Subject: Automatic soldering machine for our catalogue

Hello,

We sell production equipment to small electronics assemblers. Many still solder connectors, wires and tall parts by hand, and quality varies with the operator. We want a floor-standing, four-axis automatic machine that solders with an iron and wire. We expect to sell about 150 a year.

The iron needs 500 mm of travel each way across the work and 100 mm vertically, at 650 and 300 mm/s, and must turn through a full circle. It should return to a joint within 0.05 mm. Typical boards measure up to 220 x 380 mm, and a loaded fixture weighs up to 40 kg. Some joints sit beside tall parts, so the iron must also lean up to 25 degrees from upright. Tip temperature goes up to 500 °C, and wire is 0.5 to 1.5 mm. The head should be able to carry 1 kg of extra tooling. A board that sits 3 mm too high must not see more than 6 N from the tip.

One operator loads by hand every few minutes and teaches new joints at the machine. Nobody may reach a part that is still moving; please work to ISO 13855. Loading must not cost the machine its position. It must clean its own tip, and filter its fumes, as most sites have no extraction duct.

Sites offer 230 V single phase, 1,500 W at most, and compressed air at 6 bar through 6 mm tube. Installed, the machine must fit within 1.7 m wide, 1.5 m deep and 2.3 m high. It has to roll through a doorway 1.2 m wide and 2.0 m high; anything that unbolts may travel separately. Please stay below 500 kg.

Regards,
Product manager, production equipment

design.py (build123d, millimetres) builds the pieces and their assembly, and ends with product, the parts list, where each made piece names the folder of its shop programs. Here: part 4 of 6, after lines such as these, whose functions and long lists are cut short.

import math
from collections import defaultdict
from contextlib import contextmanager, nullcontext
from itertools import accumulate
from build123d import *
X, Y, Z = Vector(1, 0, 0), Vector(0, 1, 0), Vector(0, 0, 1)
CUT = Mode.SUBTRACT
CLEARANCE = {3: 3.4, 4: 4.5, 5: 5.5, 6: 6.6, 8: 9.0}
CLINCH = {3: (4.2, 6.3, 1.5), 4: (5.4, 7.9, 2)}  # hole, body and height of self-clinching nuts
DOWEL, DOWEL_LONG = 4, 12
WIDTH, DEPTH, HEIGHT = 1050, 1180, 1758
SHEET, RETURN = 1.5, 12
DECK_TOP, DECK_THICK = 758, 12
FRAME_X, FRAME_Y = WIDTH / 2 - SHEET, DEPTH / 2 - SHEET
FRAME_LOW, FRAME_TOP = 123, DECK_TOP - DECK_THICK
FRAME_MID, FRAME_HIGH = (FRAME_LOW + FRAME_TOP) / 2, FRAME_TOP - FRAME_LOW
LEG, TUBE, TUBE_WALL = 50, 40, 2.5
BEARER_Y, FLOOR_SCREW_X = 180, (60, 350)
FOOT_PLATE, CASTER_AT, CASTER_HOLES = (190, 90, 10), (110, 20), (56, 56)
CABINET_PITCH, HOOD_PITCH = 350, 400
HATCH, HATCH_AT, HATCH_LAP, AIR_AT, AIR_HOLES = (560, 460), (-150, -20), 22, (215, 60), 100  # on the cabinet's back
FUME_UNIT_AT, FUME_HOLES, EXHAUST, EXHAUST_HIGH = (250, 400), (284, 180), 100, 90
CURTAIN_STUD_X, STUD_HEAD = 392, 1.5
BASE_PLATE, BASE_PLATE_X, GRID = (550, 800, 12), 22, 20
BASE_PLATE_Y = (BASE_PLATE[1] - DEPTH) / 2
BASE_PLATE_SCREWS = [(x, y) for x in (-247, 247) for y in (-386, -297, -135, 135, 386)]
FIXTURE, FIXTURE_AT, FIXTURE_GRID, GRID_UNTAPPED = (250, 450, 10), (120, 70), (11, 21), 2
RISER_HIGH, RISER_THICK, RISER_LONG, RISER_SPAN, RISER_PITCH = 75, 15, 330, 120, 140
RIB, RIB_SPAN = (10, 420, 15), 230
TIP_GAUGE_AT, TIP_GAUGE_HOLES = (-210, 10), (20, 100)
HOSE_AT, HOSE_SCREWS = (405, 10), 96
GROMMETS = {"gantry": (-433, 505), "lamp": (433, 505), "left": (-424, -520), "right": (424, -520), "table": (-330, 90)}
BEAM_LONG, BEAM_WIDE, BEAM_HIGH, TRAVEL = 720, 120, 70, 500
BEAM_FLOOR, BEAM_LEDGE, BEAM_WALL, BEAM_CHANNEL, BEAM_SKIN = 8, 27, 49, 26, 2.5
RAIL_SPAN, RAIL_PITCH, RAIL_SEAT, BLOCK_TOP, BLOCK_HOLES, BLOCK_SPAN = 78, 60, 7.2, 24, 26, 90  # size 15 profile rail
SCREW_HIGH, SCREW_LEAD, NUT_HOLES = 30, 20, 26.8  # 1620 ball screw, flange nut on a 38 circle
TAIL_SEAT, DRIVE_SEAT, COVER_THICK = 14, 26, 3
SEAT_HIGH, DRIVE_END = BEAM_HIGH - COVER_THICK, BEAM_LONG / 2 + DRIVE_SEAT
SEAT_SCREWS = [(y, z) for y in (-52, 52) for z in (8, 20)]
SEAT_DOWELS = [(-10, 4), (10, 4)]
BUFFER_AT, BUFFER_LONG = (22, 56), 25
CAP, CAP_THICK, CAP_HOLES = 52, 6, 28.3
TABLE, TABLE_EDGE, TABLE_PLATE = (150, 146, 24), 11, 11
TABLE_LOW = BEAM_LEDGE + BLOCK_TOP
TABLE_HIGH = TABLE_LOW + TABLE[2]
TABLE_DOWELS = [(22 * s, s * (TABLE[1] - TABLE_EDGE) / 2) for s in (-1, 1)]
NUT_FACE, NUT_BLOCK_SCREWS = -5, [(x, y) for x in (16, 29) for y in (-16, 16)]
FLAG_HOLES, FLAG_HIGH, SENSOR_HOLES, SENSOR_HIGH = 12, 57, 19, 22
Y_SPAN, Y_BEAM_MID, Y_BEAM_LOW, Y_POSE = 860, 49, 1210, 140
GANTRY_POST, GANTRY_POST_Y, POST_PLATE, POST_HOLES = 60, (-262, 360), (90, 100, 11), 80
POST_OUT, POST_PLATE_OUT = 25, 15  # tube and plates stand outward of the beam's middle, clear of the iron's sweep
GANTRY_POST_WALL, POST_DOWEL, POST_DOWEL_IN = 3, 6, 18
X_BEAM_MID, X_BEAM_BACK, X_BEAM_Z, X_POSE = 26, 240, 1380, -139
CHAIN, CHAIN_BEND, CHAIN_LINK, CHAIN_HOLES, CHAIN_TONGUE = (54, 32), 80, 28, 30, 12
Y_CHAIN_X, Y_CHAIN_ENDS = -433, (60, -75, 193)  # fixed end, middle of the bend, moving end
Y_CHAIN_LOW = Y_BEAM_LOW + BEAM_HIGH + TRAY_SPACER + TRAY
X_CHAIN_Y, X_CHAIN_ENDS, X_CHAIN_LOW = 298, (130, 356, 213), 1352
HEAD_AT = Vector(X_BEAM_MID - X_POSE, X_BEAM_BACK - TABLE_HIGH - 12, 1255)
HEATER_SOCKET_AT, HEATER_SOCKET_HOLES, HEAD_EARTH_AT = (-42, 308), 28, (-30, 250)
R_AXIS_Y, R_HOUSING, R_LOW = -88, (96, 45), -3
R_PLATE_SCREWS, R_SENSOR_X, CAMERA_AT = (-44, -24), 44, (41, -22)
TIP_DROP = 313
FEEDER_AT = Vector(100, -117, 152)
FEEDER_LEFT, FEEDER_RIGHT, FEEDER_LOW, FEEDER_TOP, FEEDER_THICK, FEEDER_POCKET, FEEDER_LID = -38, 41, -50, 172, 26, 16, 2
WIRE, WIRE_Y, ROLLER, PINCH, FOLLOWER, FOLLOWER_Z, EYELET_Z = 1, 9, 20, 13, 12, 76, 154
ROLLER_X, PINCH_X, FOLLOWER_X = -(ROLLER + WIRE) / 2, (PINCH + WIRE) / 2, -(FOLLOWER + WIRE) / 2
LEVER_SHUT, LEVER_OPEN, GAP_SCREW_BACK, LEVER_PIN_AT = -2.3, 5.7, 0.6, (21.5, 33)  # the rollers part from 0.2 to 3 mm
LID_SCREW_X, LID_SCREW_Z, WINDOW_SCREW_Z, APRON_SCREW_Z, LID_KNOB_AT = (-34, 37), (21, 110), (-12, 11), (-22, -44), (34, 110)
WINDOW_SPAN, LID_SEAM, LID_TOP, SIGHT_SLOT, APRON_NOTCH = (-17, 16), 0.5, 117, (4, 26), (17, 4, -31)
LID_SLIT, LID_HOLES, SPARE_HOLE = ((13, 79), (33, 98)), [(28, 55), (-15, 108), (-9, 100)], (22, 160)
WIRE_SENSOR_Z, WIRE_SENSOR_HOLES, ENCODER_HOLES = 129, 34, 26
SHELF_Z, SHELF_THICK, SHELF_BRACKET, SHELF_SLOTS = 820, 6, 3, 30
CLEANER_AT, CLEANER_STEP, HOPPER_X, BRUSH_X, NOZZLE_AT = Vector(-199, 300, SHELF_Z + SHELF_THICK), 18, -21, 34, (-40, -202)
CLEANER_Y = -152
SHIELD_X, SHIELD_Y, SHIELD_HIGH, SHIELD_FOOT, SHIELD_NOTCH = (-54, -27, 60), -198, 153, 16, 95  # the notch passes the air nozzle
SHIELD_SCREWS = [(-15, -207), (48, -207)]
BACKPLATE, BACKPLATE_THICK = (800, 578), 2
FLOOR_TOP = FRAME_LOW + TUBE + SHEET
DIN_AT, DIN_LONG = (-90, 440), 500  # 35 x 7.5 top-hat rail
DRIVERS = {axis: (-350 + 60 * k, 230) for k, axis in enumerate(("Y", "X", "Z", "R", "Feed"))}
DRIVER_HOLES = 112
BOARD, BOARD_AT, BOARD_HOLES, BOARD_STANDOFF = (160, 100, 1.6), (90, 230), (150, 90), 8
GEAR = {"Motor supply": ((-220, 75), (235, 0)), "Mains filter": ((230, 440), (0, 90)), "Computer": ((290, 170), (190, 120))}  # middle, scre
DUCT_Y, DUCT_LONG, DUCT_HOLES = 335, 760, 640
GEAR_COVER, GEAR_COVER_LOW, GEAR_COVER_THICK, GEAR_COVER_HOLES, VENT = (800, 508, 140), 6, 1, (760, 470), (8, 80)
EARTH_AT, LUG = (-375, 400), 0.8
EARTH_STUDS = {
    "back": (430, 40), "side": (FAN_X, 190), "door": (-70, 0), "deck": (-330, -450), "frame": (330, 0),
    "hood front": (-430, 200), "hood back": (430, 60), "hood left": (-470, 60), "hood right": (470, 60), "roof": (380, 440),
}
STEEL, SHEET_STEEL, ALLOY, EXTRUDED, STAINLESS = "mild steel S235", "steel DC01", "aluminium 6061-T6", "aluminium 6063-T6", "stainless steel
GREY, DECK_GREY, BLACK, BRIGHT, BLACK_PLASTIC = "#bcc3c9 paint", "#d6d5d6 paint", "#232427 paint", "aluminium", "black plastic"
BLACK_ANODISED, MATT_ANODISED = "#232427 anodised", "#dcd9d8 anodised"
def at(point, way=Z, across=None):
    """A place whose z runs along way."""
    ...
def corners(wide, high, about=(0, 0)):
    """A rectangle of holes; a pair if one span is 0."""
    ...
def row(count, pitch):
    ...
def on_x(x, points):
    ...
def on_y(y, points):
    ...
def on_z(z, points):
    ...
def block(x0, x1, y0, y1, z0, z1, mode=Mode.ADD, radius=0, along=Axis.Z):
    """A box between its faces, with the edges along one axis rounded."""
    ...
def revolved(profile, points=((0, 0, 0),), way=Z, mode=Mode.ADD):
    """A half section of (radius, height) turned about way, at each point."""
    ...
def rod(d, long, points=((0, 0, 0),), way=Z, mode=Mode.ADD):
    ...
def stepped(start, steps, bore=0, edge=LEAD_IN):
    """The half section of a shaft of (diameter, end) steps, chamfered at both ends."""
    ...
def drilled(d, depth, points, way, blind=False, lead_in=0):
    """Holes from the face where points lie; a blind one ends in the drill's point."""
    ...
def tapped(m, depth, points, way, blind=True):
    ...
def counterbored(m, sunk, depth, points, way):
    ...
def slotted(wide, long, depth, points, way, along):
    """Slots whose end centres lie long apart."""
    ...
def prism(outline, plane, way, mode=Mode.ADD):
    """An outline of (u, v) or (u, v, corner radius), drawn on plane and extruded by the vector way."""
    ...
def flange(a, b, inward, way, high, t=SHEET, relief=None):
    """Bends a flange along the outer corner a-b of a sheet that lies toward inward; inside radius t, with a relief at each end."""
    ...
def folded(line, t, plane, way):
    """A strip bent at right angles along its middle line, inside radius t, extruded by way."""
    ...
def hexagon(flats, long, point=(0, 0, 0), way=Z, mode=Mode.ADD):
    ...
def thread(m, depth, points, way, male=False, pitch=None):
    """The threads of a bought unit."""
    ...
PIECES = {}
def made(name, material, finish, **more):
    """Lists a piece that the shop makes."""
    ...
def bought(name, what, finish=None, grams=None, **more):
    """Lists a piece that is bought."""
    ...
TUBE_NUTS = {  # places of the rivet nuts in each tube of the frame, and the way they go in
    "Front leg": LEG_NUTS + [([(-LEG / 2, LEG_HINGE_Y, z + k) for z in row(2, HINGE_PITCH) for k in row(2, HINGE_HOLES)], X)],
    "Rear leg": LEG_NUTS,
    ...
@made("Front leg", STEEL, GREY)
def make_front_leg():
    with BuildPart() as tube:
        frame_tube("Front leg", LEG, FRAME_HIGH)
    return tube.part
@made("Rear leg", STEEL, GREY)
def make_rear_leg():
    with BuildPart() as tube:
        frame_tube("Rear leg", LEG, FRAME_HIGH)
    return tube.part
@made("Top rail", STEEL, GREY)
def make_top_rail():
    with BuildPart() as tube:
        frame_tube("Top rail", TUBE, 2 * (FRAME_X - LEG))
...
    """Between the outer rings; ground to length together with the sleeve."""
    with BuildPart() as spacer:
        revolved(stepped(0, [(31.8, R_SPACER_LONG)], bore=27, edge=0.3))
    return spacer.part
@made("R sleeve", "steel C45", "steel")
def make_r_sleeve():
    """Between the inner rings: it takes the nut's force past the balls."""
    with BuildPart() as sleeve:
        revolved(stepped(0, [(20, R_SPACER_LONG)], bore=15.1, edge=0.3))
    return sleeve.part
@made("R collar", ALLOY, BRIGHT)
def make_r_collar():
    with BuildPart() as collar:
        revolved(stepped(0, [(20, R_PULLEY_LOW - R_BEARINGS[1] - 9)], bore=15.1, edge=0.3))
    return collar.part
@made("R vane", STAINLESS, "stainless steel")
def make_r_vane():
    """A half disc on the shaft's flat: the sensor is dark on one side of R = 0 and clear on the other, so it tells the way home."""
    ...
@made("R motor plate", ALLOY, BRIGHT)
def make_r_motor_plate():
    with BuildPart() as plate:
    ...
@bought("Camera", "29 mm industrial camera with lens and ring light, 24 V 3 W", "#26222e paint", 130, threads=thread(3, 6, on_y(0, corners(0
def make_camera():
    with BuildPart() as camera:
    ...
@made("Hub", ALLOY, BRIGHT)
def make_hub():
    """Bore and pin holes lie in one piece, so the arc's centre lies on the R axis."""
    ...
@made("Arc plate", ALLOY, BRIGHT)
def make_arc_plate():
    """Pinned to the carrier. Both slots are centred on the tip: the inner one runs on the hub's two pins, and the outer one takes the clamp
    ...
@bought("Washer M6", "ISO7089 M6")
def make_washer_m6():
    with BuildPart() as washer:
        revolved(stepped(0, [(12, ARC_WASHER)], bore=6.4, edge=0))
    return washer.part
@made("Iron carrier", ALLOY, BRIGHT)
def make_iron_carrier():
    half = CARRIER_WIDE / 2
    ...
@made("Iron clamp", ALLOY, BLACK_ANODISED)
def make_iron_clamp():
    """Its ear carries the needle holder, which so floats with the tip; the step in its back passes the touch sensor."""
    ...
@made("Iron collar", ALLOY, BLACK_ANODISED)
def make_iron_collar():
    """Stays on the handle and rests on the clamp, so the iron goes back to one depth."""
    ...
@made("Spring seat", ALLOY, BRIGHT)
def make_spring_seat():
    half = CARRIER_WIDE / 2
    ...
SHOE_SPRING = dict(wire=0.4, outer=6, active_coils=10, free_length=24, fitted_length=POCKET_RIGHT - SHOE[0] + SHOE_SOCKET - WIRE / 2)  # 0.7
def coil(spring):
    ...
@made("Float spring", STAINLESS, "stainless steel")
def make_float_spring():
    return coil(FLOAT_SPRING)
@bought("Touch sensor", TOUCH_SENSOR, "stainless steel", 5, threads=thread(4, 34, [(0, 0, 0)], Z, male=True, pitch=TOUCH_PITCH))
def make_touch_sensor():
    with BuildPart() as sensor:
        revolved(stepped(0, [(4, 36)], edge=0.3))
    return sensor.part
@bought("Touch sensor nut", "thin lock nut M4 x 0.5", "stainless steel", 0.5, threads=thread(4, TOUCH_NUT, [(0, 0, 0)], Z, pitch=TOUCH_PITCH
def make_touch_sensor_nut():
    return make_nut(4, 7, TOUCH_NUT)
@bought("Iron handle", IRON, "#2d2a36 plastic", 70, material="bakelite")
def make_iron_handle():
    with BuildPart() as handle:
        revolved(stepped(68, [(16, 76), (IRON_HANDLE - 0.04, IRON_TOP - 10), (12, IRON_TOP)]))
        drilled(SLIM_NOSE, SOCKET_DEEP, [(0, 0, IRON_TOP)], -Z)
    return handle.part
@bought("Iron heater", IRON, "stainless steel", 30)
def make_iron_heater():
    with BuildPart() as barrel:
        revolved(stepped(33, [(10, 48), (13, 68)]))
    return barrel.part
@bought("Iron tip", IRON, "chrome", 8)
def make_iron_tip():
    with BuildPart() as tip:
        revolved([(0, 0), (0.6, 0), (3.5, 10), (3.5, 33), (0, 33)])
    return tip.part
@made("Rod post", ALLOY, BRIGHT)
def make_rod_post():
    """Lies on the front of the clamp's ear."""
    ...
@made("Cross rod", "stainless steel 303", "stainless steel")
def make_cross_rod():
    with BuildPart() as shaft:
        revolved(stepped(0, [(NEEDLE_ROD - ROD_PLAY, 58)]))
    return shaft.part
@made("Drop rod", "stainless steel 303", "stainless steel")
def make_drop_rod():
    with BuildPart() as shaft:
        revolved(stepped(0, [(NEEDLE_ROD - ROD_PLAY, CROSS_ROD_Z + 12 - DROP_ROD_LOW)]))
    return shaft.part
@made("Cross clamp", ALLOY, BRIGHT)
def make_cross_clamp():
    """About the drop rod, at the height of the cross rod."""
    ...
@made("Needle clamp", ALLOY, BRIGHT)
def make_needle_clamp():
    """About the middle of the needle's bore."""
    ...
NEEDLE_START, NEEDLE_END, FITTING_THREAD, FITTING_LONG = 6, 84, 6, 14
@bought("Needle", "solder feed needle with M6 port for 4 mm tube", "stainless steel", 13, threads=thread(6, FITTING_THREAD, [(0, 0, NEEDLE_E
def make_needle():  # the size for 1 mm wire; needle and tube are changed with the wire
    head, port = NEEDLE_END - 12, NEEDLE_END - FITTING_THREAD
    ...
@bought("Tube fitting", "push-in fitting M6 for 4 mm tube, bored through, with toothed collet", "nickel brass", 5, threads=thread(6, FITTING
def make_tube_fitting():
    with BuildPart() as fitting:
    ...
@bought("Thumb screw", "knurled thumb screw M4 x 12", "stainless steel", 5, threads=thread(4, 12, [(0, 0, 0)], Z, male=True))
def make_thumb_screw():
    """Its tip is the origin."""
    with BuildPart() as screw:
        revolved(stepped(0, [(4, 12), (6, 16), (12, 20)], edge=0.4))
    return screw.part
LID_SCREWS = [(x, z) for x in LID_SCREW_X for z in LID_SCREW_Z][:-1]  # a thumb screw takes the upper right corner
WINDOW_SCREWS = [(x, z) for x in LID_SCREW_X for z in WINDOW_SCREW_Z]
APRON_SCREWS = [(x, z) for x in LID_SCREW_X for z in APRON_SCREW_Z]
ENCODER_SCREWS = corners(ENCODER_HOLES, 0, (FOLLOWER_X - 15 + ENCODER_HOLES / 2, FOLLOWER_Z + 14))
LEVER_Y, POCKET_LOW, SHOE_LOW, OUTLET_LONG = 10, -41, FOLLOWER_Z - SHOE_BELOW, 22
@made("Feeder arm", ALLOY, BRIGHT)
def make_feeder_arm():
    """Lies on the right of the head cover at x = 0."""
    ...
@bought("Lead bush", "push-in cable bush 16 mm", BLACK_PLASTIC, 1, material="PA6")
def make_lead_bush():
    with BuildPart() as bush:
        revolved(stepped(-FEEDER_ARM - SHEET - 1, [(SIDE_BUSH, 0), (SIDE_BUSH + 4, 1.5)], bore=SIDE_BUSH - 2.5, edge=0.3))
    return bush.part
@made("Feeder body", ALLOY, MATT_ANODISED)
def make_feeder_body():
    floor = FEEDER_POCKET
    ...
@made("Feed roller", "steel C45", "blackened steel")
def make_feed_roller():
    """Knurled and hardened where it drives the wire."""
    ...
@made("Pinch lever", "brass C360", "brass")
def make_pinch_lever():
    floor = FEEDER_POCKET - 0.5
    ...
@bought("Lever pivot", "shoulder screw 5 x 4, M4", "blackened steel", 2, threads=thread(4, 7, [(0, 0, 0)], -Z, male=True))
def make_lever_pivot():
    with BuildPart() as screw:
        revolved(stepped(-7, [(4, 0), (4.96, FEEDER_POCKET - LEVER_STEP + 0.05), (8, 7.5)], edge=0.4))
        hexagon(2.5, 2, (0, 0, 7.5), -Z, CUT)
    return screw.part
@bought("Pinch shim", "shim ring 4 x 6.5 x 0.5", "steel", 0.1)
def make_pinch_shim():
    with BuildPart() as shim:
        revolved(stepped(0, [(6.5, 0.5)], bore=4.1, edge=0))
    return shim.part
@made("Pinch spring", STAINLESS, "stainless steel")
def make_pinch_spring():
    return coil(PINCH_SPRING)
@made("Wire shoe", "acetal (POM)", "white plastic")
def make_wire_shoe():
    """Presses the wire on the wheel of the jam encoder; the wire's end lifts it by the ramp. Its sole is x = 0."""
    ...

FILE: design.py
@made("Shoe spring", STAINLESS, "stainless steel")
def make_shoe_spring():
    return coil(SHOE_SPRING)


@made("Feeder outlet", ALLOY, MATT_ANODISED, threads=thread(8, POCKET_LOW - FEEDER_LOW, [(0, 0, 0)], Z, male=True) + thread(6, FITTING_THREAD + 1, [(0, 0, -OUTLET_LONG)], Z))
def make_feeder_outlet():
    """Takes the wire from under the rollers into the 4 mm tube, which a push-in fitting grips."""
    thread_end, end = POCKET_LOW - FEEDER_LOW + 1, -OUTLET_LONG
    outside = [(1.5, 41), (2.5, 41), (3, 38), (3, thread_end), (4, thread_end - 1), (4, 2.5), (3, 2.5), (3, 0), (12, 0), (12, -4), (5.5, -14), (5.5, end + 1), (5, end)]
    port = [(3, end), (3, end + FITTING_THREAD + 1), (2.5, end + FITTING_THREAD + 1), (2.5, end + 10), (1.5, end + 10.6)]
    with BuildPart() as outlet:
        revolved(outside + port)
    return outlet.part


EYELET_NECK, CLIP_GROOVE = FEEDER_THICK - FEEDER_POCKET, (9, 1.2)  # DIN 6799 size 9


@bought("Eyelet clip", "DIN6799 9")
def make_eyelet_clip():
    with BuildPart() as clip:
        revolved(stepped(0, [(18.5, 1.1)], bore=CLIP_GROOVE[0], edge=0))
        block(0, 10, -3.8, 3.8, 0, 1.1, CUT)
    return clip.part


@made("Eyelet", "acetal (POM)", "white plastic")
def make_eyelet():
    with BuildPart() as eyelet:
        revolved(stepped(-EYELET_NECK - 4, [(9.95, -EYELET_NECK - CLIP_GROOVE[1]), (CLIP_GROOVE[0], -EYELET_NECK), (9.95, 0), (24, 7)], bore=6, edge=1))
    return eyelet.part


@bought("Wire sensor", "solder wire presence sensor 24 V", "#9aa0a6 plastic", 14)
def make_wire_sensor():
    with BuildPart() as sensor:
        block(-23, 23, 2, FEEDER_POCKET, -8, 8, radius=2, along=Axis.Y)
        drilled(4, 16, [(0, WIRE_Y, 8)], -Z, lead_in=1.5)
        counterbored(3, 8, FEEDER_POCKET - 2, on_y(2, corners(WIRE_SENSOR_HOLES, 0)), Y)
    return sensor.part


JAM = "optical jam encoder 24 V, 100 pulses, with knurled follower wheel"


@bought("Jam encoder", JAM, BLACK_PLASTIC, 30)
def make_jam_encoder():
    ears = [(x - FOLLOWER_X, z - FOLLOWER_Z) for x, z in ENCODER_SCREWS]
    with BuildPart() as case:
        block(-20, 16, 0, 3, -14, 19, radius=3, along=Axis.Y)
        revolved(stepped(0, [(21, 20)]), way=Y)
        revolved(stepped(0, [(4, 5), (16, 8)], edge=0), way=Y, mode=CUT)
        drilled(CLEARANCE[3], 3, on_y(0, ears), Y)
    return case.part


@bought("Follower", JAM, "stainless steel", 14)
def make_follower():
    with BuildPart() as wheel:
        revolved(stepped(-FEEDER_THICK - 12, [(FOLLOWER, -FEEDER_POCKET + 4), (4, 5.05), (15, 7.95)], edge=0.4), way=Y)
    return wheel.part


@made("Feeder lid", "aluminium 5052-H32", "#dcd8d4 paint")
def make_feeder_lid():
    low, (wide, reach) = WINDOW_SPAN[1] + LID_SEAM, SIGHT_SLOT
    start, knee = (Vector(x, 0, z) for x, z in LID_SLIT)
    with BuildPart() as lid:
        block(FEEDER_LEFT, FEEDER_RIGHT, -FEEDER_LID, 0, low, LID_TOP, radius=2, along=Axis.Y)
        drilled(FOLLOWER + 3, FEEDER_LID, [(FOLLOWER_X, 0, FOLLOWER_Z)], -Y)
        slotted(DOWEL + 3, 7.5, FEEDER_LID, [(LEVER_PIN_AT[0] + 1.5, 0, LEVER_PIN_AT[1] - 0.5)], -Y, X)  # a thumb opens the pinch by the lever's pin
        slotted(wide, 2 * (reach - low) - wide, FEEDER_LID, [(0, 0, low)], -Y, Z)
        for a, b in ((start, knee), (knee, knee + X * 10)):
            slotted(FEEDER_LID, (b - a).length, FEEDER_LID, [(a + b) / 2], -Y, b - a)
        drilled(2.5, FEEDER_LID, on_y(0, LID_HOLES), -Y)
        drilled(CLEARANCE[3], FEEDER_LID, on_y(0, LID_SCREWS), -Y)
        drilled(CLEARANCE[4], FEEDER_LID, on_y(0, [LID_KNOB_AT]), -Y)
    return lid.part


@made("Feeder window", "acrylic", "clear")
def make_feeder_window():
    with BuildPart() as pane:
        block(FEEDER_LEFT, FEEDER_RIGHT, -FEEDER_LID, 0, *WINDOW_SPAN, radius=2, along=Axis.Y)
        drilled(CLEARANCE[3], FEEDER_LID, on_y(0, WINDOW_SCREWS), -Y)
    return pane.part


@made("Feeder apron", "aluminium 5052-H32", "#dcd8d4 paint")
def make_feeder_apron():
    """Covers the outlet's nose below the window."""
    top, (wide, reach), (apart, notch, notch_top) = WINDOW_SPAN[0] - LID_SEAM, SIGHT_SLOT, APRON_NOTCH
    with BuildPart() as apron:
        block(FEEDER_LEFT, FEEDER_RIGHT, -FEEDER_LID, 0, FEEDER_LOW, top, radius=2, along=Axis.Y)
        slotted(wide, 2 * (reach + top) - wide, FEEDER_LID, [(0, 0, top)], -Y, Z)
        slotted(notch, 2 * (notch_top - FEEDER_LOW) - notch, FEEDER_LID, [(x, 0, FEEDER_LOW) for x in (-apart, apart)], -Y, Z)
        drilled(CLEARANCE[3], FEEDER_LID, on_y(0, APRON_SCREWS), -Y)
    return apron.part


SPOOL_WIDE, SPOOL_SHOULDER, SPOOL_PLAY = 44, 6, 0.3


@made("Spool spindle", ALLOY, BRIGHT)
def make_spool_spindle():
    with BuildPart() as spindle:
        revolved(stepped(0, [(24, SPOOL_SHOULDER), (14, SPOOL_SHOULDER + SPOOL_WIDE + 14)]))
        tapped(5, 12, [(0, 0, 0)], Z)
    return spindle.part


@bought("Spool", "solder wire spool 500 g, 1 mm", "#2f9a4c plastic", 520)
def make_spool():
    with BuildPart() as spool:
        revolved(stepped(0, [(55, 2), (46, SPOOL_WIDE - 2), (55, SPOOL_WIDE)], bore=14.3))
    return spool.part


@made("Spool collar", ALLOY, BRIGHT)
def make_spool_collar():
    with BuildPart() as collar:
        revolved(stepped(0, [(28, 10)], bore=14.1))
        tapped(4, 8, [(14, 0, 5)], -X, blind=False)
    return collar.part


# ---------------------------------------------------------------- tip cleaner

SHELF_BRACKET_SCREWS = corners(SHELF_SLOTS, 0, (0, -32))
POST_FACE, SHELF_X = GANTRY_POST_Y[1] - GANTRY_POST / 2, -Y_SPAN / 2 - POST_OUT
CLEANER_FOOT_SCREWS = corners(80, 0)
HOPPER_SCREWS = corners(0, 44, (HOPPER_X, CLEANER_Y))
BRUSH_SCREWS = corners(0, 76, (BRUSH_X, CLEANER_Y))
CLEANER_TOP = CLEANER_STEP + SHELF_BRACKET


@made("Shelf bracket", STAINLESS, "stainless steel")
def make_shelf_bracket():
    t = SHELF_BRACKET
    with BuildPart() as bracket:
        folded([(-48, t / 2), (-t / 2, t / 2), (-t / 2, 68)], t, Plane.YZ.offset(-GANTRY_POST / 2), X * GANTRY_POST)
        slotted(CLEARANCE[5], 28, t, [(x, 0, SHELF_SCREW_Z - SHELF_Z - SHELF_THICK - 12) for x in row(2, SHELF_SLOTS)], -Y, Z)
        drilled(CLEARANCE[5], t, on_z(0, SHELF_BRACKET_SCREWS), Z)
    return bracket.part


@made("Shelf", ALLOY, BRIGHT)
def make_shelf():
    """About the foot of its bracket."""
    tray = (CLEANER_AT.X - SHELF_X, CLEANER_AT.Y - POST_FACE)
    with BuildPart() as shelf:
        block(-36, tray[0] + 58, -60, -2, -SHELF_THICK, 0, radius=3)
        tapped(5, SHELF_THICK, on_z(0, SHELF_BRACKET_SCREWS + [(tray[0] + x, tray[1] + y) for x, y in CLEANER_FOOT_SCREWS]), -Z, blind=False)
    return shelf.part


@made("Cleaner tray", STAINLESS, "stainless steel")
def make_cleaner_tray():
    t = SHELF_BRACKET
    with BuildPart() as tray:
        folded([(14, t / 2), (-26, t / 2), (-26, CLEANER_TOP - t / 2), (NOZZLE_AT[1] - 12, CLEANER_TOP - t / 2)], t, Plane.YZ.offset(-54), X * 114)
        drilled(CLEARANCE[5], t, on_z(0, CLEANER_FOOT_SCREWS), Z)
        drilled(CLEARANCE[4], t, on_z(CLEANER_TOP, HOPPER_SCREWS + BRUSH_SCREWS + SHIELD_SCREWS), -Z)
        tapped(6, t, on_z(CLEANER_TOP, [NOZZLE_AT]), -Z, blind=False)
    return tray.part


@made("Iron shield", STAINLESS, "stainless steel")
def make_iron_shield():
    """Stands on the cleaner tray between the parked iron and the opening; the iron goes in behind it from the right."""
    left, foot, right = SHIELD_X
    with BuildPart() as shield:
        prism([(foot, 0), (right, 0), (right, SHIELD_HIGH, 6), (left, SHIELD_HIGH, 6), (left, SHIELD_NOTCH, 4), (foot, SHIELD_NOTCH, 4)], Plane.XZ.offset(-SHIELD_Y), -Y * SHEET)
        flange((foot, SHIELD_Y, 0), (right, SHIELD_Y, 0), Z, -Y, SHIELD_FOOT)
        drilled(CLEARANCE[4], SHEET, on_z(0, SHIELD_SCREWS), Z)
    return shield.part


HOPPER, HOPPER_SHEET = (54, 70, 104), 1


@made("Hopper", STAINLESS, "stainless steel")
def make_hopper():
    """Catches the dross that is blown off the tip."""
    x, y, high, t = HOPPER[0] / 2, HOPPER[1] / 2, HOPPER[2], HOPPER_SHEET
    gap = 2.5 * t
    with BuildPart() as hopper:
        block(-x, x, -y, y, 0, t)
        for s in (-1, 1):
            flange((s * x, gap - y, 0), (s * x, y - gap, 0), X * -s, Z, HOPPER[0] - 12, t)  # side walls no higher than the floor is wide
        flange((gap - x, y, 0), (x - gap, y, 0), -Y, Z, high, t)
        flange((gap - x, -y, 0), (x - gap, -y, 0), Y, Z, 30, t)
        drilled(CLEARANCE[4], t, on_z(0, corners(0, 44)), Z)
    return hopper.part


@bought("Splash guard", "slit silicone splash guard, push-on", "#f07a5a rubber", 14, material="silicone")
def make_splash_guard():
    x, y = HOPPER[0] / 2 - 2.5, -HOPPER[1] / 2
    with BuildPart() as guard:
        block(-x, x, y - 2, y + 3, 20, 66, radius=2, along=Axis.Y)
        block(-x, x, y + 0.05, y + 0.95, 20, 30, CUT)
        block(-1.5, 1.5, y - 2, y + 3, 42, 66, CUT)
    return guard.part


BRUSH = "rotary brush tip cleaner 24 V 4 W"


@bought("Brush unit", BRUSH, "#1b2422 paint", 380)
def make_brush_unit():
    with BuildPart() as unit:
        block(-24, 24, -44, 44, 0, 3, radius=3)
        block(-24, 24, -31, 31, 3, 62, radius=3)
        block(-19, 19, -24, 24, 36, 62, CUT, radius=2)
        drilled(CLEARANCE[4], 3, on_z(0, corners(0, 76)), Z)
    return unit.part


@bought("Brush", BRUSH, "stainless steel", 15)
def make_brush():
    with BuildPart() as brush:
        revolved(stepped(-24, [(4, -20), (18, 20), (4, 24)], edge=0), way=Y)
    return brush.part


@bought("Air nozzle", "segmented air hose with nozzle, M6", "#2224b8 plastic", 16, threads=thread(6, 6, [(0, 0, 0)], -Z, male=True))
def make_air_nozzle():
    beads = [Vector(p) for p in ((0, 0, 9), (0, -3, 22), (-3, -6, 35), (-7, -8, 48), (-10, -7, 61), (-8, 0, 72))]
    with BuildPart() as nozzle:
        revolved(stepped(-6, [(6, 0), (12, 4)], edge=0))
        for a, b in zip(beads, [*beads[1:], beads[-1] + Vector(7, 11, 4)]):
            revolved([(0, -6), (5, -6), (8, -2), (8, 2), (4, (b - a).length - 3), (0, (b - a).length - 3)], [a], (b - a).normalized())
    return nozzle.part


# ---------------------------------------------------------------- control gear

DIN_SCREWS = corners(DIN_LONG - 20, 0, DIN_AT)
DRIVER_SCREWS = [p for place in DRIVERS.values() for p in corners(0, DRIVER_HOLES, place)]
GEAR_SCREWS = DRIVER_SCREWS + corners(DUCT_HOLES, 0, (0, DUCT_Y)) + [p for place, spans in GEAR.values() for p in corners(*spans, place)]
GEAR_COVER_SCREWS = corners(*GEAR_COVER_HOLES, (0, GEAR_COVER_LOW + GEAR_COVER[1] / 2))
BACKPLATE_TOP_SCREWS = corners(2 * CABINET_PITCH, 0, (0, FRAME_TOP - TUBE / 2 - FLOOR_TOP))


@made("Backplate", "galvanised steel DX51D", "zinc steel")
def make_backplate():
    """Its back is z = 0; its foot is folded back onto the bottom bearer."""
    half, t = BACKPLATE[0] / 2, BACKPLATE_THICK
    with BuildPart() as plate:
        block(-half, half, 0, BACKPLATE[1], 0, t)
        flange((-half, 0, t), (half, 0, t), Y, -Z, TUBE, t)
        drilled(CLEARANCE[6], t, [(x, 0, -TUBE / 2) for x, y in FLOOR_SCREWS if y < 0], Y)
        drilled(CLEARANCE[6], t, on_z(0, BACKPLATE_TOP_SCREWS), Z)
        drilled(CLINCH[4][0], t, on_z(t, DIN_SCREWS + GEAR_SCREWS), -Z)
        drilled(CLEARANCE[4], t, on_z(0, GEAR_COVER_SCREWS), Z)
        drilled(4.2, t, on_z(0, corners(*BOARD_HOLES, BOARD_AT)), Z)
        drilled(4, t, [(*EARTH_AT, 0)], Z)
    return plate.part


@made("Gear cover", "galvanised steel DX51D", "zinc steel")
def make_gear_cover():
    """Screwed over all the control gear, so that no finger behind the doors reaches a terminal; z = 0 is the backplate's face."""
    half, low, high, t = GEAR_COVER[0] / 2, GEAR_COVER_LOW, GEAR_COVER_LOW + GEAR_COVER[1], GEAR_COVER_THICK
    front, gap = GEAR_COVER[2] + t, 2.5 * t
    with BuildPart() as cover:
        block(-half, half, low, high, GEAR_COVER[2], front)
        flange((gap - half, high, front), (half - gap, high, front), -Y, -Z, front - 2, t)
        for s in (-1, 1):
            flange((s * half, low, front), (s * half, high - gap, front), X * -s, -Z, front - 2, t)
        block(-half, half, DUCT_Y - 28, DUCT_Y + 28, -10, 58, CUT, radius=8, along=Axis.X)
        slotted(*VENT, t, [(x, y, front) for x in row(24, 30) for y in (low + 70, high - 70)], -Z, Y)  # air comes in below and leaves above; too narrow for a finger
        drilled(CLEARANCE[4], t, on_z(front, GEAR_COVER_SCREWS), -Z)
    return cover.part


@bought("DIN rail", "top-hat rail 35 x 7.5", "zinc steel", 165)
def make_din_rail():
    half = [(13.5, 0), (13.5, 6.5), (17.5, 6.5), (17.5, 7.5), (12.5, 7.5), (12.5, 1)]
    with BuildPart() as rail:
        prism(half + [(-u, v) for u, v in half[::-1]], Plane.YZ.offset(-DIN_LONG / 2), X * DIN_LONG)
        drilled(CLEARANCE[4], 1, on_z(0, corners(DIN_LONG - 20, 0)), Z)
    return rail.part


DIN_GEAR = {  # name, place along the rail, width, height, depth, finish, grams
    "Breaker": ("two-pole circuit breaker 230 V 10 A with 30 mA residual current trip", 205, 36, 82, 68, "white plastic", 220),
    "Contactor": ("contactor 12 A with mirror contact, coil 24 V with suppressor", 152, 45, 78, 86, "#3b3d40 plastic", 360),
    "Control supply": ("power supply 230 V to 24 V 10 A", 82, 63, 125, 114, "aluminium", 1000),
    "Safety relay": ("safety relay 24 V, 10 ms: two two-channel inputs, instant and delayed outputs, contactor feedback", 12, 45, 100, 114, "#e8c51c plastic", 330),
    "Fuses": ("fuse terminals 5 x 20, 12 ways", -75, 108, 62, 58, "#3b3d40 plastic", 220),
    "Terminals": ("terminal blocks 4 mm2, 18 ways with earth", -180, 94, 56, 42, "#8d9094 plastic", 190),
}
for label, (what, *_, finish, grams) in DIN_GEAR.items():
    bought(label, what + ", snaps on a 35 mm rail", finish, grams, material="PA6")


def make_din_gear(name):
    wide, high, deep = DIN_GEAR[name][2:5]
    with BuildPart() as case:
        block(-wide / 2, wide / 2, -high / 2, high / 2, 7.5, deep - 14)
        block(-wide / 2, wide / 2, 14 - high / 2, high / 2 - 14, deep - 14, deep)
        for s in (-1, 1):
            prism([(s * 17.5, 7.5), (s * 17.5, 6.5), (s * 17, 6.5), (s * 17.8, 3), (s * 19, 3), (s * 19, 7.5)], Plane.YZ.offset(-wide / 2), X * wide)
            drilled(5, 2, [(x, s * (high / 2 - 7), deep - 14) for x in row(int(wide // 9), 9)], -Z)
    return case.part


def flanged_box(wide, high, deep, holes):
    """A unit that is screwed to the backplate through its base."""
    x, y = (max(side / 2, *(abs(p[k]) + 5 for p in holes)) for k, side in enumerate((wide, high)))
    block(-x, x, -y, y, 0, 2)
    block(-wide / 2, wide / 2, -high / 2, high / 2, 2, deep)
    drilled(CLEARANCE[4], 2, on_z(0, holes), Z)


@bought("Driver", "closed-loop stepper driver 24 to 60 V, 5.6 A peak, with encoder input, quick stop, two-channel safe torque off and alarm output", "#1d1e21 paint", 280)
def make_driver():
    with BuildPart() as driver:
        flanged_box(34, 100, 66, corners(0, DRIVER_HOLES))
        for low, high in ((-44, -10), (-4, 16), (22, 44)):
            block(0, 12, low, high, 66, 76)
        for z in range(10, 62, 10):
            block(-17, -9, -50, 50, z, z + 6, CUT)
    return driver.part


@bought("Motor supply", "power supply 230 V to 48 V 12.5 A, with terminal cover", "aluminium", 1300)
def make_motor_supply():
    with BuildPart() as supply:
        flanged_box(215, 115, 50, corners(*GEAR["Motor supply"][1]))
        block(92, 108, -48, 48, 26, 50, CUT)
        drilled(56, 3, [(-50, 0, 50)], -Z)
    return supply.part


@bought("Mains filter", "mains filter 250 V 10 A", "nickel steel", 250)
def make_mains_filter():
    with BuildPart() as case:
        flanged_box(50, 70, 32, corners(*GEAR["Mains filter"][1]))
    return case.part


@bought("Computer", "fanless industrial PC with six-axis motion card, 24 V 60 W", "#2c2f36 paint", 2600)
def make_computer():
    with BuildPart() as case:
        flanged_box(170, 190, 66, corners(*GEAR["Computer"][1]))
        for x in row(13, 12):
            block(x - 3.5, x + 3.5, -95, 95, 54, 66, CUT)
    return case.part


@bought("Cable duct", "slotted cable duct 40 x 50", "#8d9094 plastic", 210, material="PVC")
def make_cable_duct():
    with BuildPart() as duct:
        block(-DUCT_LONG / 2, DUCT_LONG / 2, -20, 20, 0, 50)
        block(-DUCT_LONG / 2, DUCT_LONG / 2, -18, 18, 2, 50, CUT)
        with Locations(*[(x, 0, 30) for x in row(DUCT_LONG // 20 - 1, 20)]):
            Box(10, 40, 40, mode=CUT)
        drilled(CLEARANCE[4], 2, on_z(0, corners(DUCT_HOLES, 0)), Z)
    return duct.part


@bought("Air unit", "filter regulator 1 MPa with 24 V 2 W solenoid valve", "#c9cbc8 paint", 420)
def make_air_unit():
    with BuildPart() as unit:
        flanged_box(84, 40, 44, corners(AIR_HOLES, 0))
        revolved(stepped(-90, [(32, -20), (28, 50)], edge=2), [(-20, 0, 24)], Y)
        block(10, 34, 20, 50, 10, 36)
        rod(30, 14, [(-20, 0, 44)])
    return unit.part


@bought("Fume unit", "fume filter unit with blower, 24 V 60 W", "#aeb3b8 paint", 5200)
def make_fume_unit():
    """Its filter drawer and its outlet look toward the hatch."""
    x, y = FUME_HOLES[0] / 2 + 8, FUME_HOLES[1] / 2 + 12
    with BuildPart() as unit:
        block(-130, 130, -130, 130, 2, 300, radius=10)
        block(-x, x, -y, y, 0, 2, radius=4)
        block(-110, 110, 130, 133, 160, 285, radius=5, along=Axis.Y)
        block(-40, 40, 133, 150, 218, 228, radius=3)
        revolved(stepped(300, [(50, 330)], bore=44))
        revolved(stepped(130, [(EXHAUST, DEPTH / 2 - FUME_UNIT_AT[1] + 4)], bore=EXHAUST - 4, edge=0), [(0, 0, EXHAUST_HIGH)], Y)
        drilled(CLEARANCE[4], 2, on_z(0, corners(*FUME_HOLES)), Z)
    return unit.part


@made("Interface board", "FR4", "#1f6b3a plastic")
def make_interface_board():
    x, y, thick = BOARD[0] / 2, BOARD[1] / 2, BOARD[2]
    with BuildPart() as board:
        block(-x, x, -y, y, 0, thick)
        drilled(3.2, thick, on_z(0, corners(*BOARD_HOLES)), Z)
    return board.part


@bought("Mains plug", "mains plug 230 V 10 A with earth", BLACK_PLASTIC, 45)
def make_mains_plug():
    with BuildPart() as plug:
        prism([(-8, 0), (8, 0), (18, 24, 4), (18, 42, 3), (-18, 42, 3), (-18, 24, 4)], Plane.XY, Z * 30)
        for x, z in ((-7, 9), (7, 9), (0, 21)):
            block(x - 0.75, x + 0.75, 42, 60, z - 3, z + 3)
    return plug.part


@bought("Gland", "cable gland M20", BLACK_PLASTIC, 14, threads=panel_thread(20))
def make_gland():
    with BuildPart() as gland:
        revolved(stepped(-14, [(20, 0), (22, 26)], bore=10, edge=1))
        hexagon(24, 6)
        drilled(10, 6, [(0, 0, 0)], Z)
    return gland.part


@bought("Main switch", "two-pole rotary main switch 230 V 20 A", "#b3162c plastic", 90, threads=panel_thread(22))
def make_main_switch():
    with BuildPart() as switch:
        panel_barrel(22, 60)
        block(-32, 32, -32, 32, 0, 6, radius=5)
        rod(44, 10, [(0, 0, 6)])
        block(-6, 6, -24, 24, 16, 32, radius=3)
    return switch.part


@bought("Air inlet", "bulkhead push-in fitting for 6 mm tube", "nickel brass", 20, threads=panel_thread(14))
def make_air_inlet():
    with BuildPart() as fitting:
        revolved(stepped(-18, [(12, -14), (14, 12)], bore=6))
        hexagon(17, 6)
        drilled(6, 6, [(0, 0, 0)], Z)
    return fitting.part


# ---------------------------------------------------------------- standard fasteners

SCREWS = {  # standard, finish, head diameter and height by thread
    "Cap screw": ("ISO4762", "stainless steel", {3: (5.5, 3), 4: (7, 4), 5: (8.5, 5), 6: (10, 6), 8: (13, 8)}),
    "Button screw": ("ISO7380", "stainless steel", {3: (5.7, 1.65), 4: (7.6, 2.2), 5: (9.5, 2.75)}),
    "Face screw": ("ISO7380", "blackened steel", {3: (5.7, 1.65), 4: (7.6, 2.2), 5: (9.5, 2.75)}),
    "Flush screw": ("ISO10642", "stainless steel", {3: (6.72, 1.86), 4: (8.96, 2.48), 5: (11.2, 3.1), 6: (13.44, 3.72), 8: (17.92, 4.96)}),
    "Set screw": ("ISO4026", "blackened steel", {m: (m, 0) for m in (3, 4, 5, 8)}),
}


def make_screw(kind, m, long):
    standard, _, heads = SCREWS[kind]
    (d, high), r, end = heads[m], m / 2, min(0.12 * m, 0.6)
    head = {
        "ISO4762": [(r, 0), (d / 2, 0), (d / 2, 0.9 * high), (0.45 * d, high), (0, high)],
        "ISO7380": [(r, 0), (d / 2, 0), (d / 2, 0.15 * high), (0.45 * d, 0.4 * high), (0.35 * d, 0.75 * high), (0.2 * d, high), (0, high)],
        "ISO10642": [(r, -high), (d / 2, 0), (0, 0)],
        "ISO4026": [(r, 0), (0, 0)],
    }[standard]
    top, key = head[-1][1], {"ISO4762": 0.8, "ISO4026": 0.5}.get(standard, 0.62) * m
    with BuildPart() as screw:
        revolved([(0, -long), (r - end, -long), (r, end - long), *head])
        hexagon(key, 0.45 * m, (0, 0, top), -Z, CUT)
    return screw.part


def make_clinch_nut(m):
    hole, body, high = CLINCH[m]
    with BuildPart() as nut:
        revolved(stepped(-0.9, [(hole, 0), (body, high)], bore=m, edge=0))
    return nut.part


def make_nut(m, flats, high):
    with BuildPart() as nut:
        hexagon(flats, high)
        corner = flats / math.sqrt(3)
        slope = 0.8 * (corner - flats / 2)
        revolved([(m / 2, 0), (flats / 2, 0), (corner, slope), (corner, high - slope), (flats / 2, high), (m / 2, high)], mode=Mode.INTERSECT)
    return nut.part


def make_pin(d, long):
    with BuildPart() as pin:
        revolved(stepped(0, [(d, long)], edge=0.1 * d))
    return pin.part


def make_standoff():
    with BuildPart() as standoff:
        revolved(stepped(0, [(4.2, BOARD_STANDOFF)], bore=3, edge=0))
    return standoff.part


NUTS = {"Nut M4": ("ISO4032 M4", 4, 7, 3.2), "Nut M8": ("ISO4032 M8", 8, 13, 6.8), "Nut M16": ("ISO4032 M16", 16, 24, 14.8)}
PINS = {"Dowel": ("ISO2338 4x12", DOWEL, DOWEL_LONG), "Post dowel": ("ISO2338 6x12", POST_DOWEL, DOWEL_LONG), "Spring guide": ("ISO2338 3x24", 3, 24), "Earth stud": ("STUD M4x10", 4, 10)}
OVERSIZE = 0.025  # these pins sit in through holes, and only their fit holds them
PINS |= {"Lever pin": ("hardened oversize dowel pin 4 x 24", DOWEL + OVERSIZE, 24), "Small pin": ("hardened oversize dowel pin 3 x 14", 3 + OVERSIZE, 14)}
for label, (what, *_) in (NUTS | PINS).items():
    bought(label, what)

for label in ("Lever pin", "Small pin"):
    PIECES[label].update(material="bearing steel 100Cr6", finish="steel")
for m in CLINCH:
    bought(f"Clinch nut M{m}", f"CLINCH M{m}")
bought("Standoff", f"STANDOFF M3x{BOARD_STANDOFF}")


# ---------------------------------------------------------------- assembly

PLACES, BODIES, JOINS, ORDER, CABLES, FASTENERS = defaultdict(list), defaultdict(list), [], [[]], [], {}


class Station:
    """Places pieces in the frame of one sub-assembly, on one body, and lists the steps in their order."""

    def __init__(self, frame=Plane.XY, body="frame"):
        self.frame, self.body = frame, body

    def moving(self, body):
        return Station(self.frame, body)

    def at(self, point, way=Z, across=X):
        return Station(Plane(origin=self.point(point), x_dir=self.way(across), z_dir=self.way(way)), self.body)

    def point(self, point):
        return self.frame.from_local_coords(Vector(point))

    def way(self, way):
        return self.point(way) - self.frame.origin

    def via(self, *points, radius=None):
        """Corners of a cable's way."""
        return [(self.body, self.point(p), radius) for p in points]

    def copy(self, piece, *places):
        names = []
        for place in places or [Location()]:
            PLACES[piece].append(self.frame.location * (place if isinstance(place, Location) else Pos(place)))
            names.append(f"{piece}-{len(PLACES[piece])}")
        BODIES[self.body] += names
        return names

    def step(self, names, come=Z, travel=150):
        """come is the way it comes from, or a list of its moves from its place outward."""
        way = {"path": [list(self.way(move)) for move in come]} if isinstance(come, list) else {"from": list(self.way(come)), "travel": travel}
        ORDER[-1].append({"put": names, **way})
        return names

    def put(self, piece, *places, come=Z, travel=150):
        return self.step(self.copy(piece, *places), come, travel)

    def screw(self, kind, m, long, points, way, path=None):
        """Screws that bear at points and are driven along way."""
        piece = f"{kind} M{m}x{long}"
        FASTENERS[piece] = (kind, m, long)
        bought(piece, f"{SCREWS[kind][0]} M{m}x{long}", SCREWS[kind][1])
        return self.put(piece, *[at(p, -way) for p in points], come=path or -way, travel=long + 25)

    def guide(self, rail, block, body, blocks, holes, screw, seat, shift):
        """A rail along x with its blocks; they are pushed aside by shift for the screws that they cover."""
        names = self.moving(body).copy(block, *[(x, 0, 0) for x in blocks])
        self.step(self.copy(rail) + names)
        covered = [x for x in holes if any(abs(x - middle) < 8 * screw[0] + 1 for middle in blocks)]
        if free := [x for x in holes if x not in covered]:
            self.screw("Cap screw", *screw, [(x, 0, seat) for x in free], -Z)
        self.screw("Cap screw", *screw, [(x, 0, seat) for x in covered], -Z)
        ORDER[-1][-1]["aside"] = {name: list(self.way(X * shift)) for name in names}

    def set_screw(self, m, long, tips, way, path=None):
        return self.screw("Set screw", m, long, [Vector(p) - way * long for p in tips], way, path)

    def dowels(self, points, way, into, piece="Dowel", sunk=DOWEL_LONG / 2):
        """Pins that are pressed into the face at points and stand out along way."""
        join("press", into, self.put(piece, *[at(Vector(p) - way * sunk, way) for p in points], come=way, travel=40))

    def clinch(self, m, points, way, sheet):
        """Nuts that are pressed into a sheet at points, and stand out along way."""
        join("press", sheet, self.put(f"Clinch nut M{m}", *[at(p, way) for p in points], come=way, travel=12))

    def rivet(self, points, way, tube):
        join("crimp", tube, self.put("Rivet nut", *[at(p, way) for p in points], come=-way, travel=30))

    def bearing(self, name, place, turning, come):
        rings = self.moving(turning).copy(name + " inner", place) + self.copy(name + " outer", place)
        return self.step(rings, come, 80)

    def motor(self, axis, place, turning, come):
        motor = self.step(self.copy(f"{axis} motor", place) + self.moving(turning).copy(f"{axis} rotor", place), come, 60)
        SOCKETS[axis] = Station(Plane(self.frame.location * place * motor_socket(axis).location), self.body), motor

    def plug(self, piece, into):
        """A plug that latches in the socket at this station."""
        join("press", into, self.put(piece, travel=12))

    def pulley(self, name, point, way, flat, gripped, come, wall=0):
        """A pulley whose set screw bears on the shaft toward flat, at the radius gripped; in a case it comes through the wall."""
        wide, m = PULLEYS[name][3:5]
        names = self.put(name, at(point, way, flat), come=come, travel=60)
        self.set_screw(m, 2 * m - 3, [Vector(point) + way * (wide / 2) + flat * gripped], -flat, wall and [flat * (wall + 2), come * 300])
        return names

    def belt(self, name, point, way, along):
        ORDER[-1].append({"put": self.copy(name, at(point, way, along)), "in_place": "wound"})

    @contextmanager
    def bench(self, name, come=Z, travel=300):
        """What is built aside and goes in as one."""
        ORDER.append([])
        yield
        steps = ORDER.pop()
        ORDER[-1].append({"group": name, "steps": steps})
        self.step(["@" + name], come, travel)


def join(kind, first, others):
    JOINS.extend([first[0], other, kind] for other in others)


SHOP = Station()
WALLS = {name: SHOP.at(way * size / 2 + Z * DECK_TOP, way, Z.cross(way)) for name, way, size in (("front", -Y, DEPTH), ("back", Y, DEPTH), ("left", -X, WIDTH), ("right", X, WIDTH))}
CABINET = {name: wall.at((0, FRAME_MID - DECK_TOP, 0)) for name, wall in WALLS.items()}
DECK = SHOP.at((0, 0, DECK_TOP))
PANEL = SHOP.at((0, -BEARER_Y - TUBE / 2, FLOOR_TOP), -Y)
EARTHS, SOCKETS = {}, {}
Y_BEAMS = {side: SHOP.at((s * Y_SPAN / 2, Y_BEAM_MID, Y_BEAM_LOW), Z, Y) for side, s in (("left", -1), ("right", 1))}
BRIDGE = SHOP.moving("bridge")
X_BEAM = BRIDGE.at((X_BEAM_MID, X_BEAM_BACK, X_BEAM_Z), -Y, -X)
CROSS = SHOP.at((0, Y_BEAM_MID + DRIVE_END, Y_BEAM_LOW + SCREW_HIGH), -Y)
HEAD = SHOP.moving("carriage").at(HEAD_AT)
SPINDLE = HEAD.moving("spindle").at((0, R_AXIS_Y, 0))
TIP = SPINDLE.at((0, 0, -TIP_DROP))
CARRIER = TIP.moving("carrier")
FEEDER = HEAD.at(FEEDER_AT)
CAMERA = HEAD.moving("slide").at((CAMERA_AT[0], -BLOCK_TOP, CAMERA_AT[1]))
HEATER_SOCKET = HEAD.at((HEATER_SOCKET_AT[0], -HEATER_SOCKET_DEEP, HEATER_SOCKET_AT[1]), -Y)
Y_CHAIN = [SHOP.moving(body).at((Y_CHAIN_X, y, Y_CHAIN_LOW + k * CHAIN_BEND), Z, -Y) for k, (body, y) in enumerate(zip(("frame", "bridge", "bridge"), Y_CHAIN_ENDS))]
X_CHAIN = [SHOP.moving(body).at((x, X_CHAIN_Y, X_CHAIN_LOW + k * CHAIN_BEND)) for k, (body, x) in enumerate(zip(("bridge", "bridge", "carriage"), X_CHAIN_ENDS))]


def panel_mount(wall, piece, point, size, *inserts):
    """A part that goes through a panel from outside and is held by a nut behind it."""
    wall.step([name for part in (piece, *inserts) for name in wall.copy(part, point)], travel=90)
    wall.put(f"Panel nut M{size}", at((*point[:2], -SHEET), -Z), come=-Z, travel=70)


def fit_earth(name, stud):
    EARTHS[name] = stud.via((0, -28, 70), (0, -28, 3), (0, -13, 3))
    for k, piece in enumerate(("Lock washer", "Earth lug", "Nut M4")):
        stud.put(piece, (0, 0, k * LUG), travel=30)


def weld_earth(name, wall, place, panel, thick=SHEET):
    """An earth point on the back of a panel."""
    stud = wall.at((*EARTH_STUDS[place], -thick - STUD_HEAD), -Z)
    join("weld", panel, stud.put("Weld stud", (0, 0, -STUD_HEAD), travel=30))
    fit_earth(name, stud)


def screw_earth(name, seat):
    """An earth point under a screw, on a seat that is left bare."""
    EARTHS[name] = seat.via((0, -28, 25), (0, -28, 3), (0, -13, 3))
    for k, piece in enumerate(("Lock washer", "Earth lug")):
        seat.put(piece, (0, 0, k * LUG), travel=30)
    seat.screw("Button screw", 4, 8, [(0, 0, 2 * LUG)], -Z)


def plug_motor(axis):
    socket, motor = SOCKETS[axis]
    socket.plug("Motor plug", motor)


def weld_base_frame():
    x, y, low, top = FRAME_X - LEG / 2, FRAME_Y - LEG / 2, FRAME_LOW + TUBE / 2, FRAME_TOP - TUBE / 2
    side, end = FRAME_X - TUBE / 2, FRAME_Y - TUBE / 2
    legs, rails = {}, {}
    for i in (1, -1):
        with SHOP.bench(f"side frame {i}", X * i):
            legs[i, -1] = SHOP.put("Front leg", at((i * x, -y, FRAME_MID), Z * i, X * i))
            rails[i] = SHOP.put("Side rail", *[at((i * side, 0, z), Y, Z * -i) for z in (low, top)], come=X * i)
            legs[i, 1] = SHOP.put("Rear leg", at((i * x, y, FRAME_MID), Z * -i, X * i), come=Y)
            for j in (-1, 1):
                join("weld", legs[i, j], rails[i])
                join("weld", legs[i, j], SHOP.put("Foot plate", at((i * x, j * y, FRAME_LOW - FOOT_PLATE[2] / 2), Z * i * j, X * -i), come=-Z))
        if i > 0:
            ends = {j: SHOP.put("Top rail", at((0, j * end, top), X * j, Z), come=-X) + SHOP.put("Bottom rail", at((0, j * end, low), X * j, Z), come=-X) for j in (-1, 1)}
            low_bearers = SHOP.put("Bearer", *[at((0, k, low), X, -Y) for k in row(2, 2 * BEARER_Y)], come=-X)
            top_bearers = SHOP.put("Bearer", *[at((0, k, top), -X, Z) for k in row(2, 2 * BEARER_Y)], come=-X)
    for (i, j), post in legs.items():
        join("weld", post, ends[j])
    for i in rails:
        join("weld", rails[i][:1], low_bearers)
        join("weld", rails[i][1:], top_bearers)
    weld_earth("frame", SHOP.at((0, BEARER_Y + TUBE / 2, top), -Y, -X), "frame", top_bearers[1:], 0)
    for tube, nuts in TUBE_NUTS.items():
        for k, place in enumerate(PLACES[tube], 1):
            for points, way in nuts:
                Station(Plane(place)).rivet(points, way, [f"{tube}-{k}"])
    under = FRAME_LOW - FOOT_PLATE[2]
    for i, j in legs:
        caster = SHOP.at((i * (x - CASTER_AT[0]), j * (y - CASTER_AT[1]), under), Z, X * -i)
        caster.step(caster.copy("Caster fork") + caster.copy("Caster wheel"), -Z)
        caster.screw("Cap screw", 8, 12, on_z(-4, corners(*CASTER_HOLES)), Z)
        with SHOP.bench(f"foot {i} {j}", -Z, 60):
            SHOP.put("Levelling foot", (i * x, j * y, 0))
            SHOP.put("Nut M16", at((i * x, j * y, under), -Z))


def fit_control_gear():
    t = BACKPLATE_THICK
    face = PANEL.at((0, 0, t))
    for s in (-1, 1):
        half = SHOP.at((0, 0, FLOOR_TOP - SHEET), Z, X * s)
        with SHOP.bench(f"floor {s}", [Z * 60, X * -100 * s, Y * 1300]):
            sheet = half.put("Cabinet floor")
            if s > 0:
                half.clinch(4, on_z(0, FUME_SCREWS), -Z, sheet)
    with PANEL.bench("backplate", [Z * 70, Y * 700]):
        plate = PANEL.put("Backplate")
        join("press", plate, PANEL.put("Standoff", *on_z(0, corners(*BOARD_HOLES, BOARD_AT)), come=-Z))
        PANEL.dowels([(*EARTH_AT, t)], Z, plate, "Earth stud", t)
        PANEL.clinch(4, on_z(0, DIN_SCREWS + GEAR_SCREWS), -Z, plate)
        fit_earth("backplate", face.at((*EARTH_AT, 0)))
        PANEL.put("Interface board", (*BOARD_AT, BOARD_STANDOFF))
        PANEL.screw("Button screw", 3, 6, on_z(BOARD_STANDOFF + BOARD[2], corners(*BOARD_HOLES, BOARD_AT)), -Z)
        rail = face.put("DIN rail", DIN_AT)
        face.screw("Button screw", 4, 6, on_z(1, DIN_SCREWS), -Z)
        for name, (_, x, *_) in DIN_GEAR.items():
            join("snap", rail, face.put(name, (DIN_AT[0] + x, DIN_AT[1])))
        face.put("Driver", *DRIVERS.values())
        face.put("Cable duct", (0, DUCT_Y))
        for name, (place, _) in GEAR.items():
            face.put(name, place)
        face.screw("Button screw", 4, 8, on_z(2, GEAR_SCREWS), -Z)
        face.put("Cover spacer", *GEAR_COVER_SCREWS)
        PANEL.screw("Button screw", 4, 10, on_z(0, GEAR_COVER_SCREWS), Z)
    PANEL.screw("Face screw", 5, 16, on_z(t, BACKPLATE_TOP_SCREWS), -Z)
    SHOP.screw("Face screw", 5, 16, [(x, y, FLOOR_TOP + t * (y < 0)) for x, y in FLOOR_SCREWS], -Z)
    face.put("Gear cover", travel=420)
    face.screw("Button screw", 4, 8, on_z(GEAR_COVER[2] + GEAR_COVER_THICK, GEAR_COVER_SCREWS), -Z)
    SHOP.put("Fume unit", (*FUME_UNIT_AT, FLOOR_TOP), come=Y, travel=500)
    SHOP.screw("Button screw", 4, 8, on_z(FLOOR_TOP + 2, FUME_SCREWS), -Z)


def fit_deck():
    with DECK.bench("deck"):
        deck = DECK.put("Deck")
        weld_earth("deck", DECK, "deck", deck, DECK_THICK)
    DECK.screw("Flush screw", 8, 60, on_z(0, DECK_BOLTS), -Z)
    for s in (-1, 1):
        DECK.put("Nut M8", *[at((x, y, -DECK_THICK - TUBE), -Z) for x, y in DECK_BOLTS if s * y > 0], come=[Z * -40, Y * 100 * s])
    hose = DECK.at((*HOSE_AT, 0))
    hose.step(hose.copy("Fume hose flange") + hose.copy("Fume hose") + hose.copy("Fume hood", HOSE_PATH[-1]), Z, 400)
    DECK.screw("Face screw", 5, 16, on_z(6, HOSE_FOOT_SCREWS), -Z)
    join("press", deck, DECK.put("Grommet", *GROMMETS.values()))
    plate, thick = DECK.at((BASE_PLATE_X, BASE_PLATE_Y, 0)), BASE_PLATE[2]
    fixture = plate.at((*FIXTURE_AT, thick))
    with plate.bench("work table"):
        plate.put("Base plate")
        fixture.put("Riser side", *[(x, 0, RISER_HIGH / 2) for x in row(2, RISER_SPAN)])
        fixture.screw("Flush screw", 5, 20, on_z(-thick, RISER_SCREWS), Z)
        for s in (-1, 1):
            end = fixture.at((0, s * RISER_LONG / 2, RISER_HIGH / 2), Y * s)
            end.put("Riser end")
            end.screw("Flush screw", 5, 20, [(x, y, FIXTURE[2]) for x in row(2, RISER_SPAN) for y in RISER_END_SCREWS], -Z)
        top = fixture.at((0, 0, RISER_HIGH))
        top.put("Fixture plate")
        top.screw("Flush screw", 5, 20, on_z(FIXTURE[2], RISER_SCREWS), -Z)
        top.put("Fixture rib", *corners(RIB_SPAN, 0), come=Y, travel=700)
        top.screw("Flush screw", 4, 20, on_z(FIXTURE[2], RIB_SCREWS), -Z)
    plate.screw("Flush screw", 6, 20, on_z(thick, BASE_PLATE_SCREWS), -Z)
    gauge = plate.at((*TIP_GAUGE_AT, thick))
    gauge.step(gauge.copy("Tip gauge") + gauge.copy("Tip gauge top"))
    gauge.screw("Face screw", 5, 16, on_z(8, corners(*TIP_GAUGE_HOLES)), -Z)


def build_module(beam, axis, turning, moving, pose, sensor):
    """Rails, screw, seats and table on one beam; its cover follows later."""
    table, shaft, axis_at = beam.moving(moving).at((pose, 0, 0)), beam.moving(turning), Vector(0, 0, SCREW_HIGH)
    base = beam.put(f"{axis} beam")
    for y in row(2, RAIL_SPAN):
        blocks = [pose + x for x in row(2, BLOCK_SPAN)]
        beam.at((0, y, BEAM_LEDGE)).guide("Rail", "Guide block", moving, blocks, RAIL_HOLES, (4, 16), RAIL_SEAT, -pose * 1.5)
    for s in (-1, 1):
        beam.dowels(on_x(s * SCREW_END, SEAT_DOWELS), X * s, base)
    with beam.bench(f"{turning} with nut"):
        screw = beam.step(shaft.copy("Ball screw", axis_at) + table.copy("Ball nut", at(axis_at + X * NUT_FACE, X, Y)))[:1]
        table.put("Nut block", axis_at, come=X, travel=700)
        table.screw("Cap screw", 5, 20, on_x(NUT_FACE - 10, corners(NUT_HOLES, NUT_HOLES, (0, SCREW_HIGH))), X)
        join("press", screw, beam.bearing("Tail bearing", at(axis_at + X * TAIL_BEARING, X), turning, -X)[:1])
    for piece, s, thick, sunk, long in (("Tail seat", -1, TAIL_SEAT, 5.5, 20), ("Drive seat", 1, DRIVE_SEAT, 7, 30)):
        seat = beam.at((s * SCREW_END, 0, 0), X * s, Y * s)
        with seat.bench(f"{turning} {piece.lower()}", Z, 120):
            seat.put(piece)
            seat.put("Buffer", at((*BUFFER_AT, 0), -Z), come=-Z)
        seat.screw("Cap screw", 5, long, on_z(thick - sunk, SEAT_SCREWS), -Z)
    cap = seat.at((0, SCREW_HIGH, DRIVE_SEAT - CAP_SUNK - CAP_THICK))
    cap.bearing("Drive bearing", at((0, 0, -16)), turning, Z)
    cap.moving(turning).put("Lock nut M12")
    cap.put("Bearing cap")
    cap.screw("Flush screw", 4, 16, on_z(CAP_THICK, corners(CAP_HOLES, CAP_HOLES)), -Z)
    top = table.put("Table", (0, 0, TABLE_LOW))
    table.screw("Cap screw", 4, 12, on_z(TABLE_LOW + TABLE_PLATE - 4.5, BLOCK_SCREWS), -Z)
    table.screw("Cap screw", 5, 16, on_z(TABLE_LOW + TABLE_PLATE - 5.5, NUT_BLOCK_SCREWS), -Z)
    table.dowels(on_z(TABLE_HIGH, TABLE_DOWELS), Z, top)
    if sensor:
        fork = beam.at((TRAVEL / 2, -BEAM_WIDE / 2, SENSOR_HIGH), -Y)
        fork.put("Home sensor")
        fork.screw("Button screw", 3, 8, on_z(3, corners(SENSOR_HOLES, 0)), -Z)
        flag = table.at((0, -TABLE[1] / 2, FLAG_HIGH), -Y)
        flag.put("Flag", come=Y)
        flag.screw("Button screw", 3, 6, on_z(SHEET, corners(FLAG_HOLES, 0)), -Z)
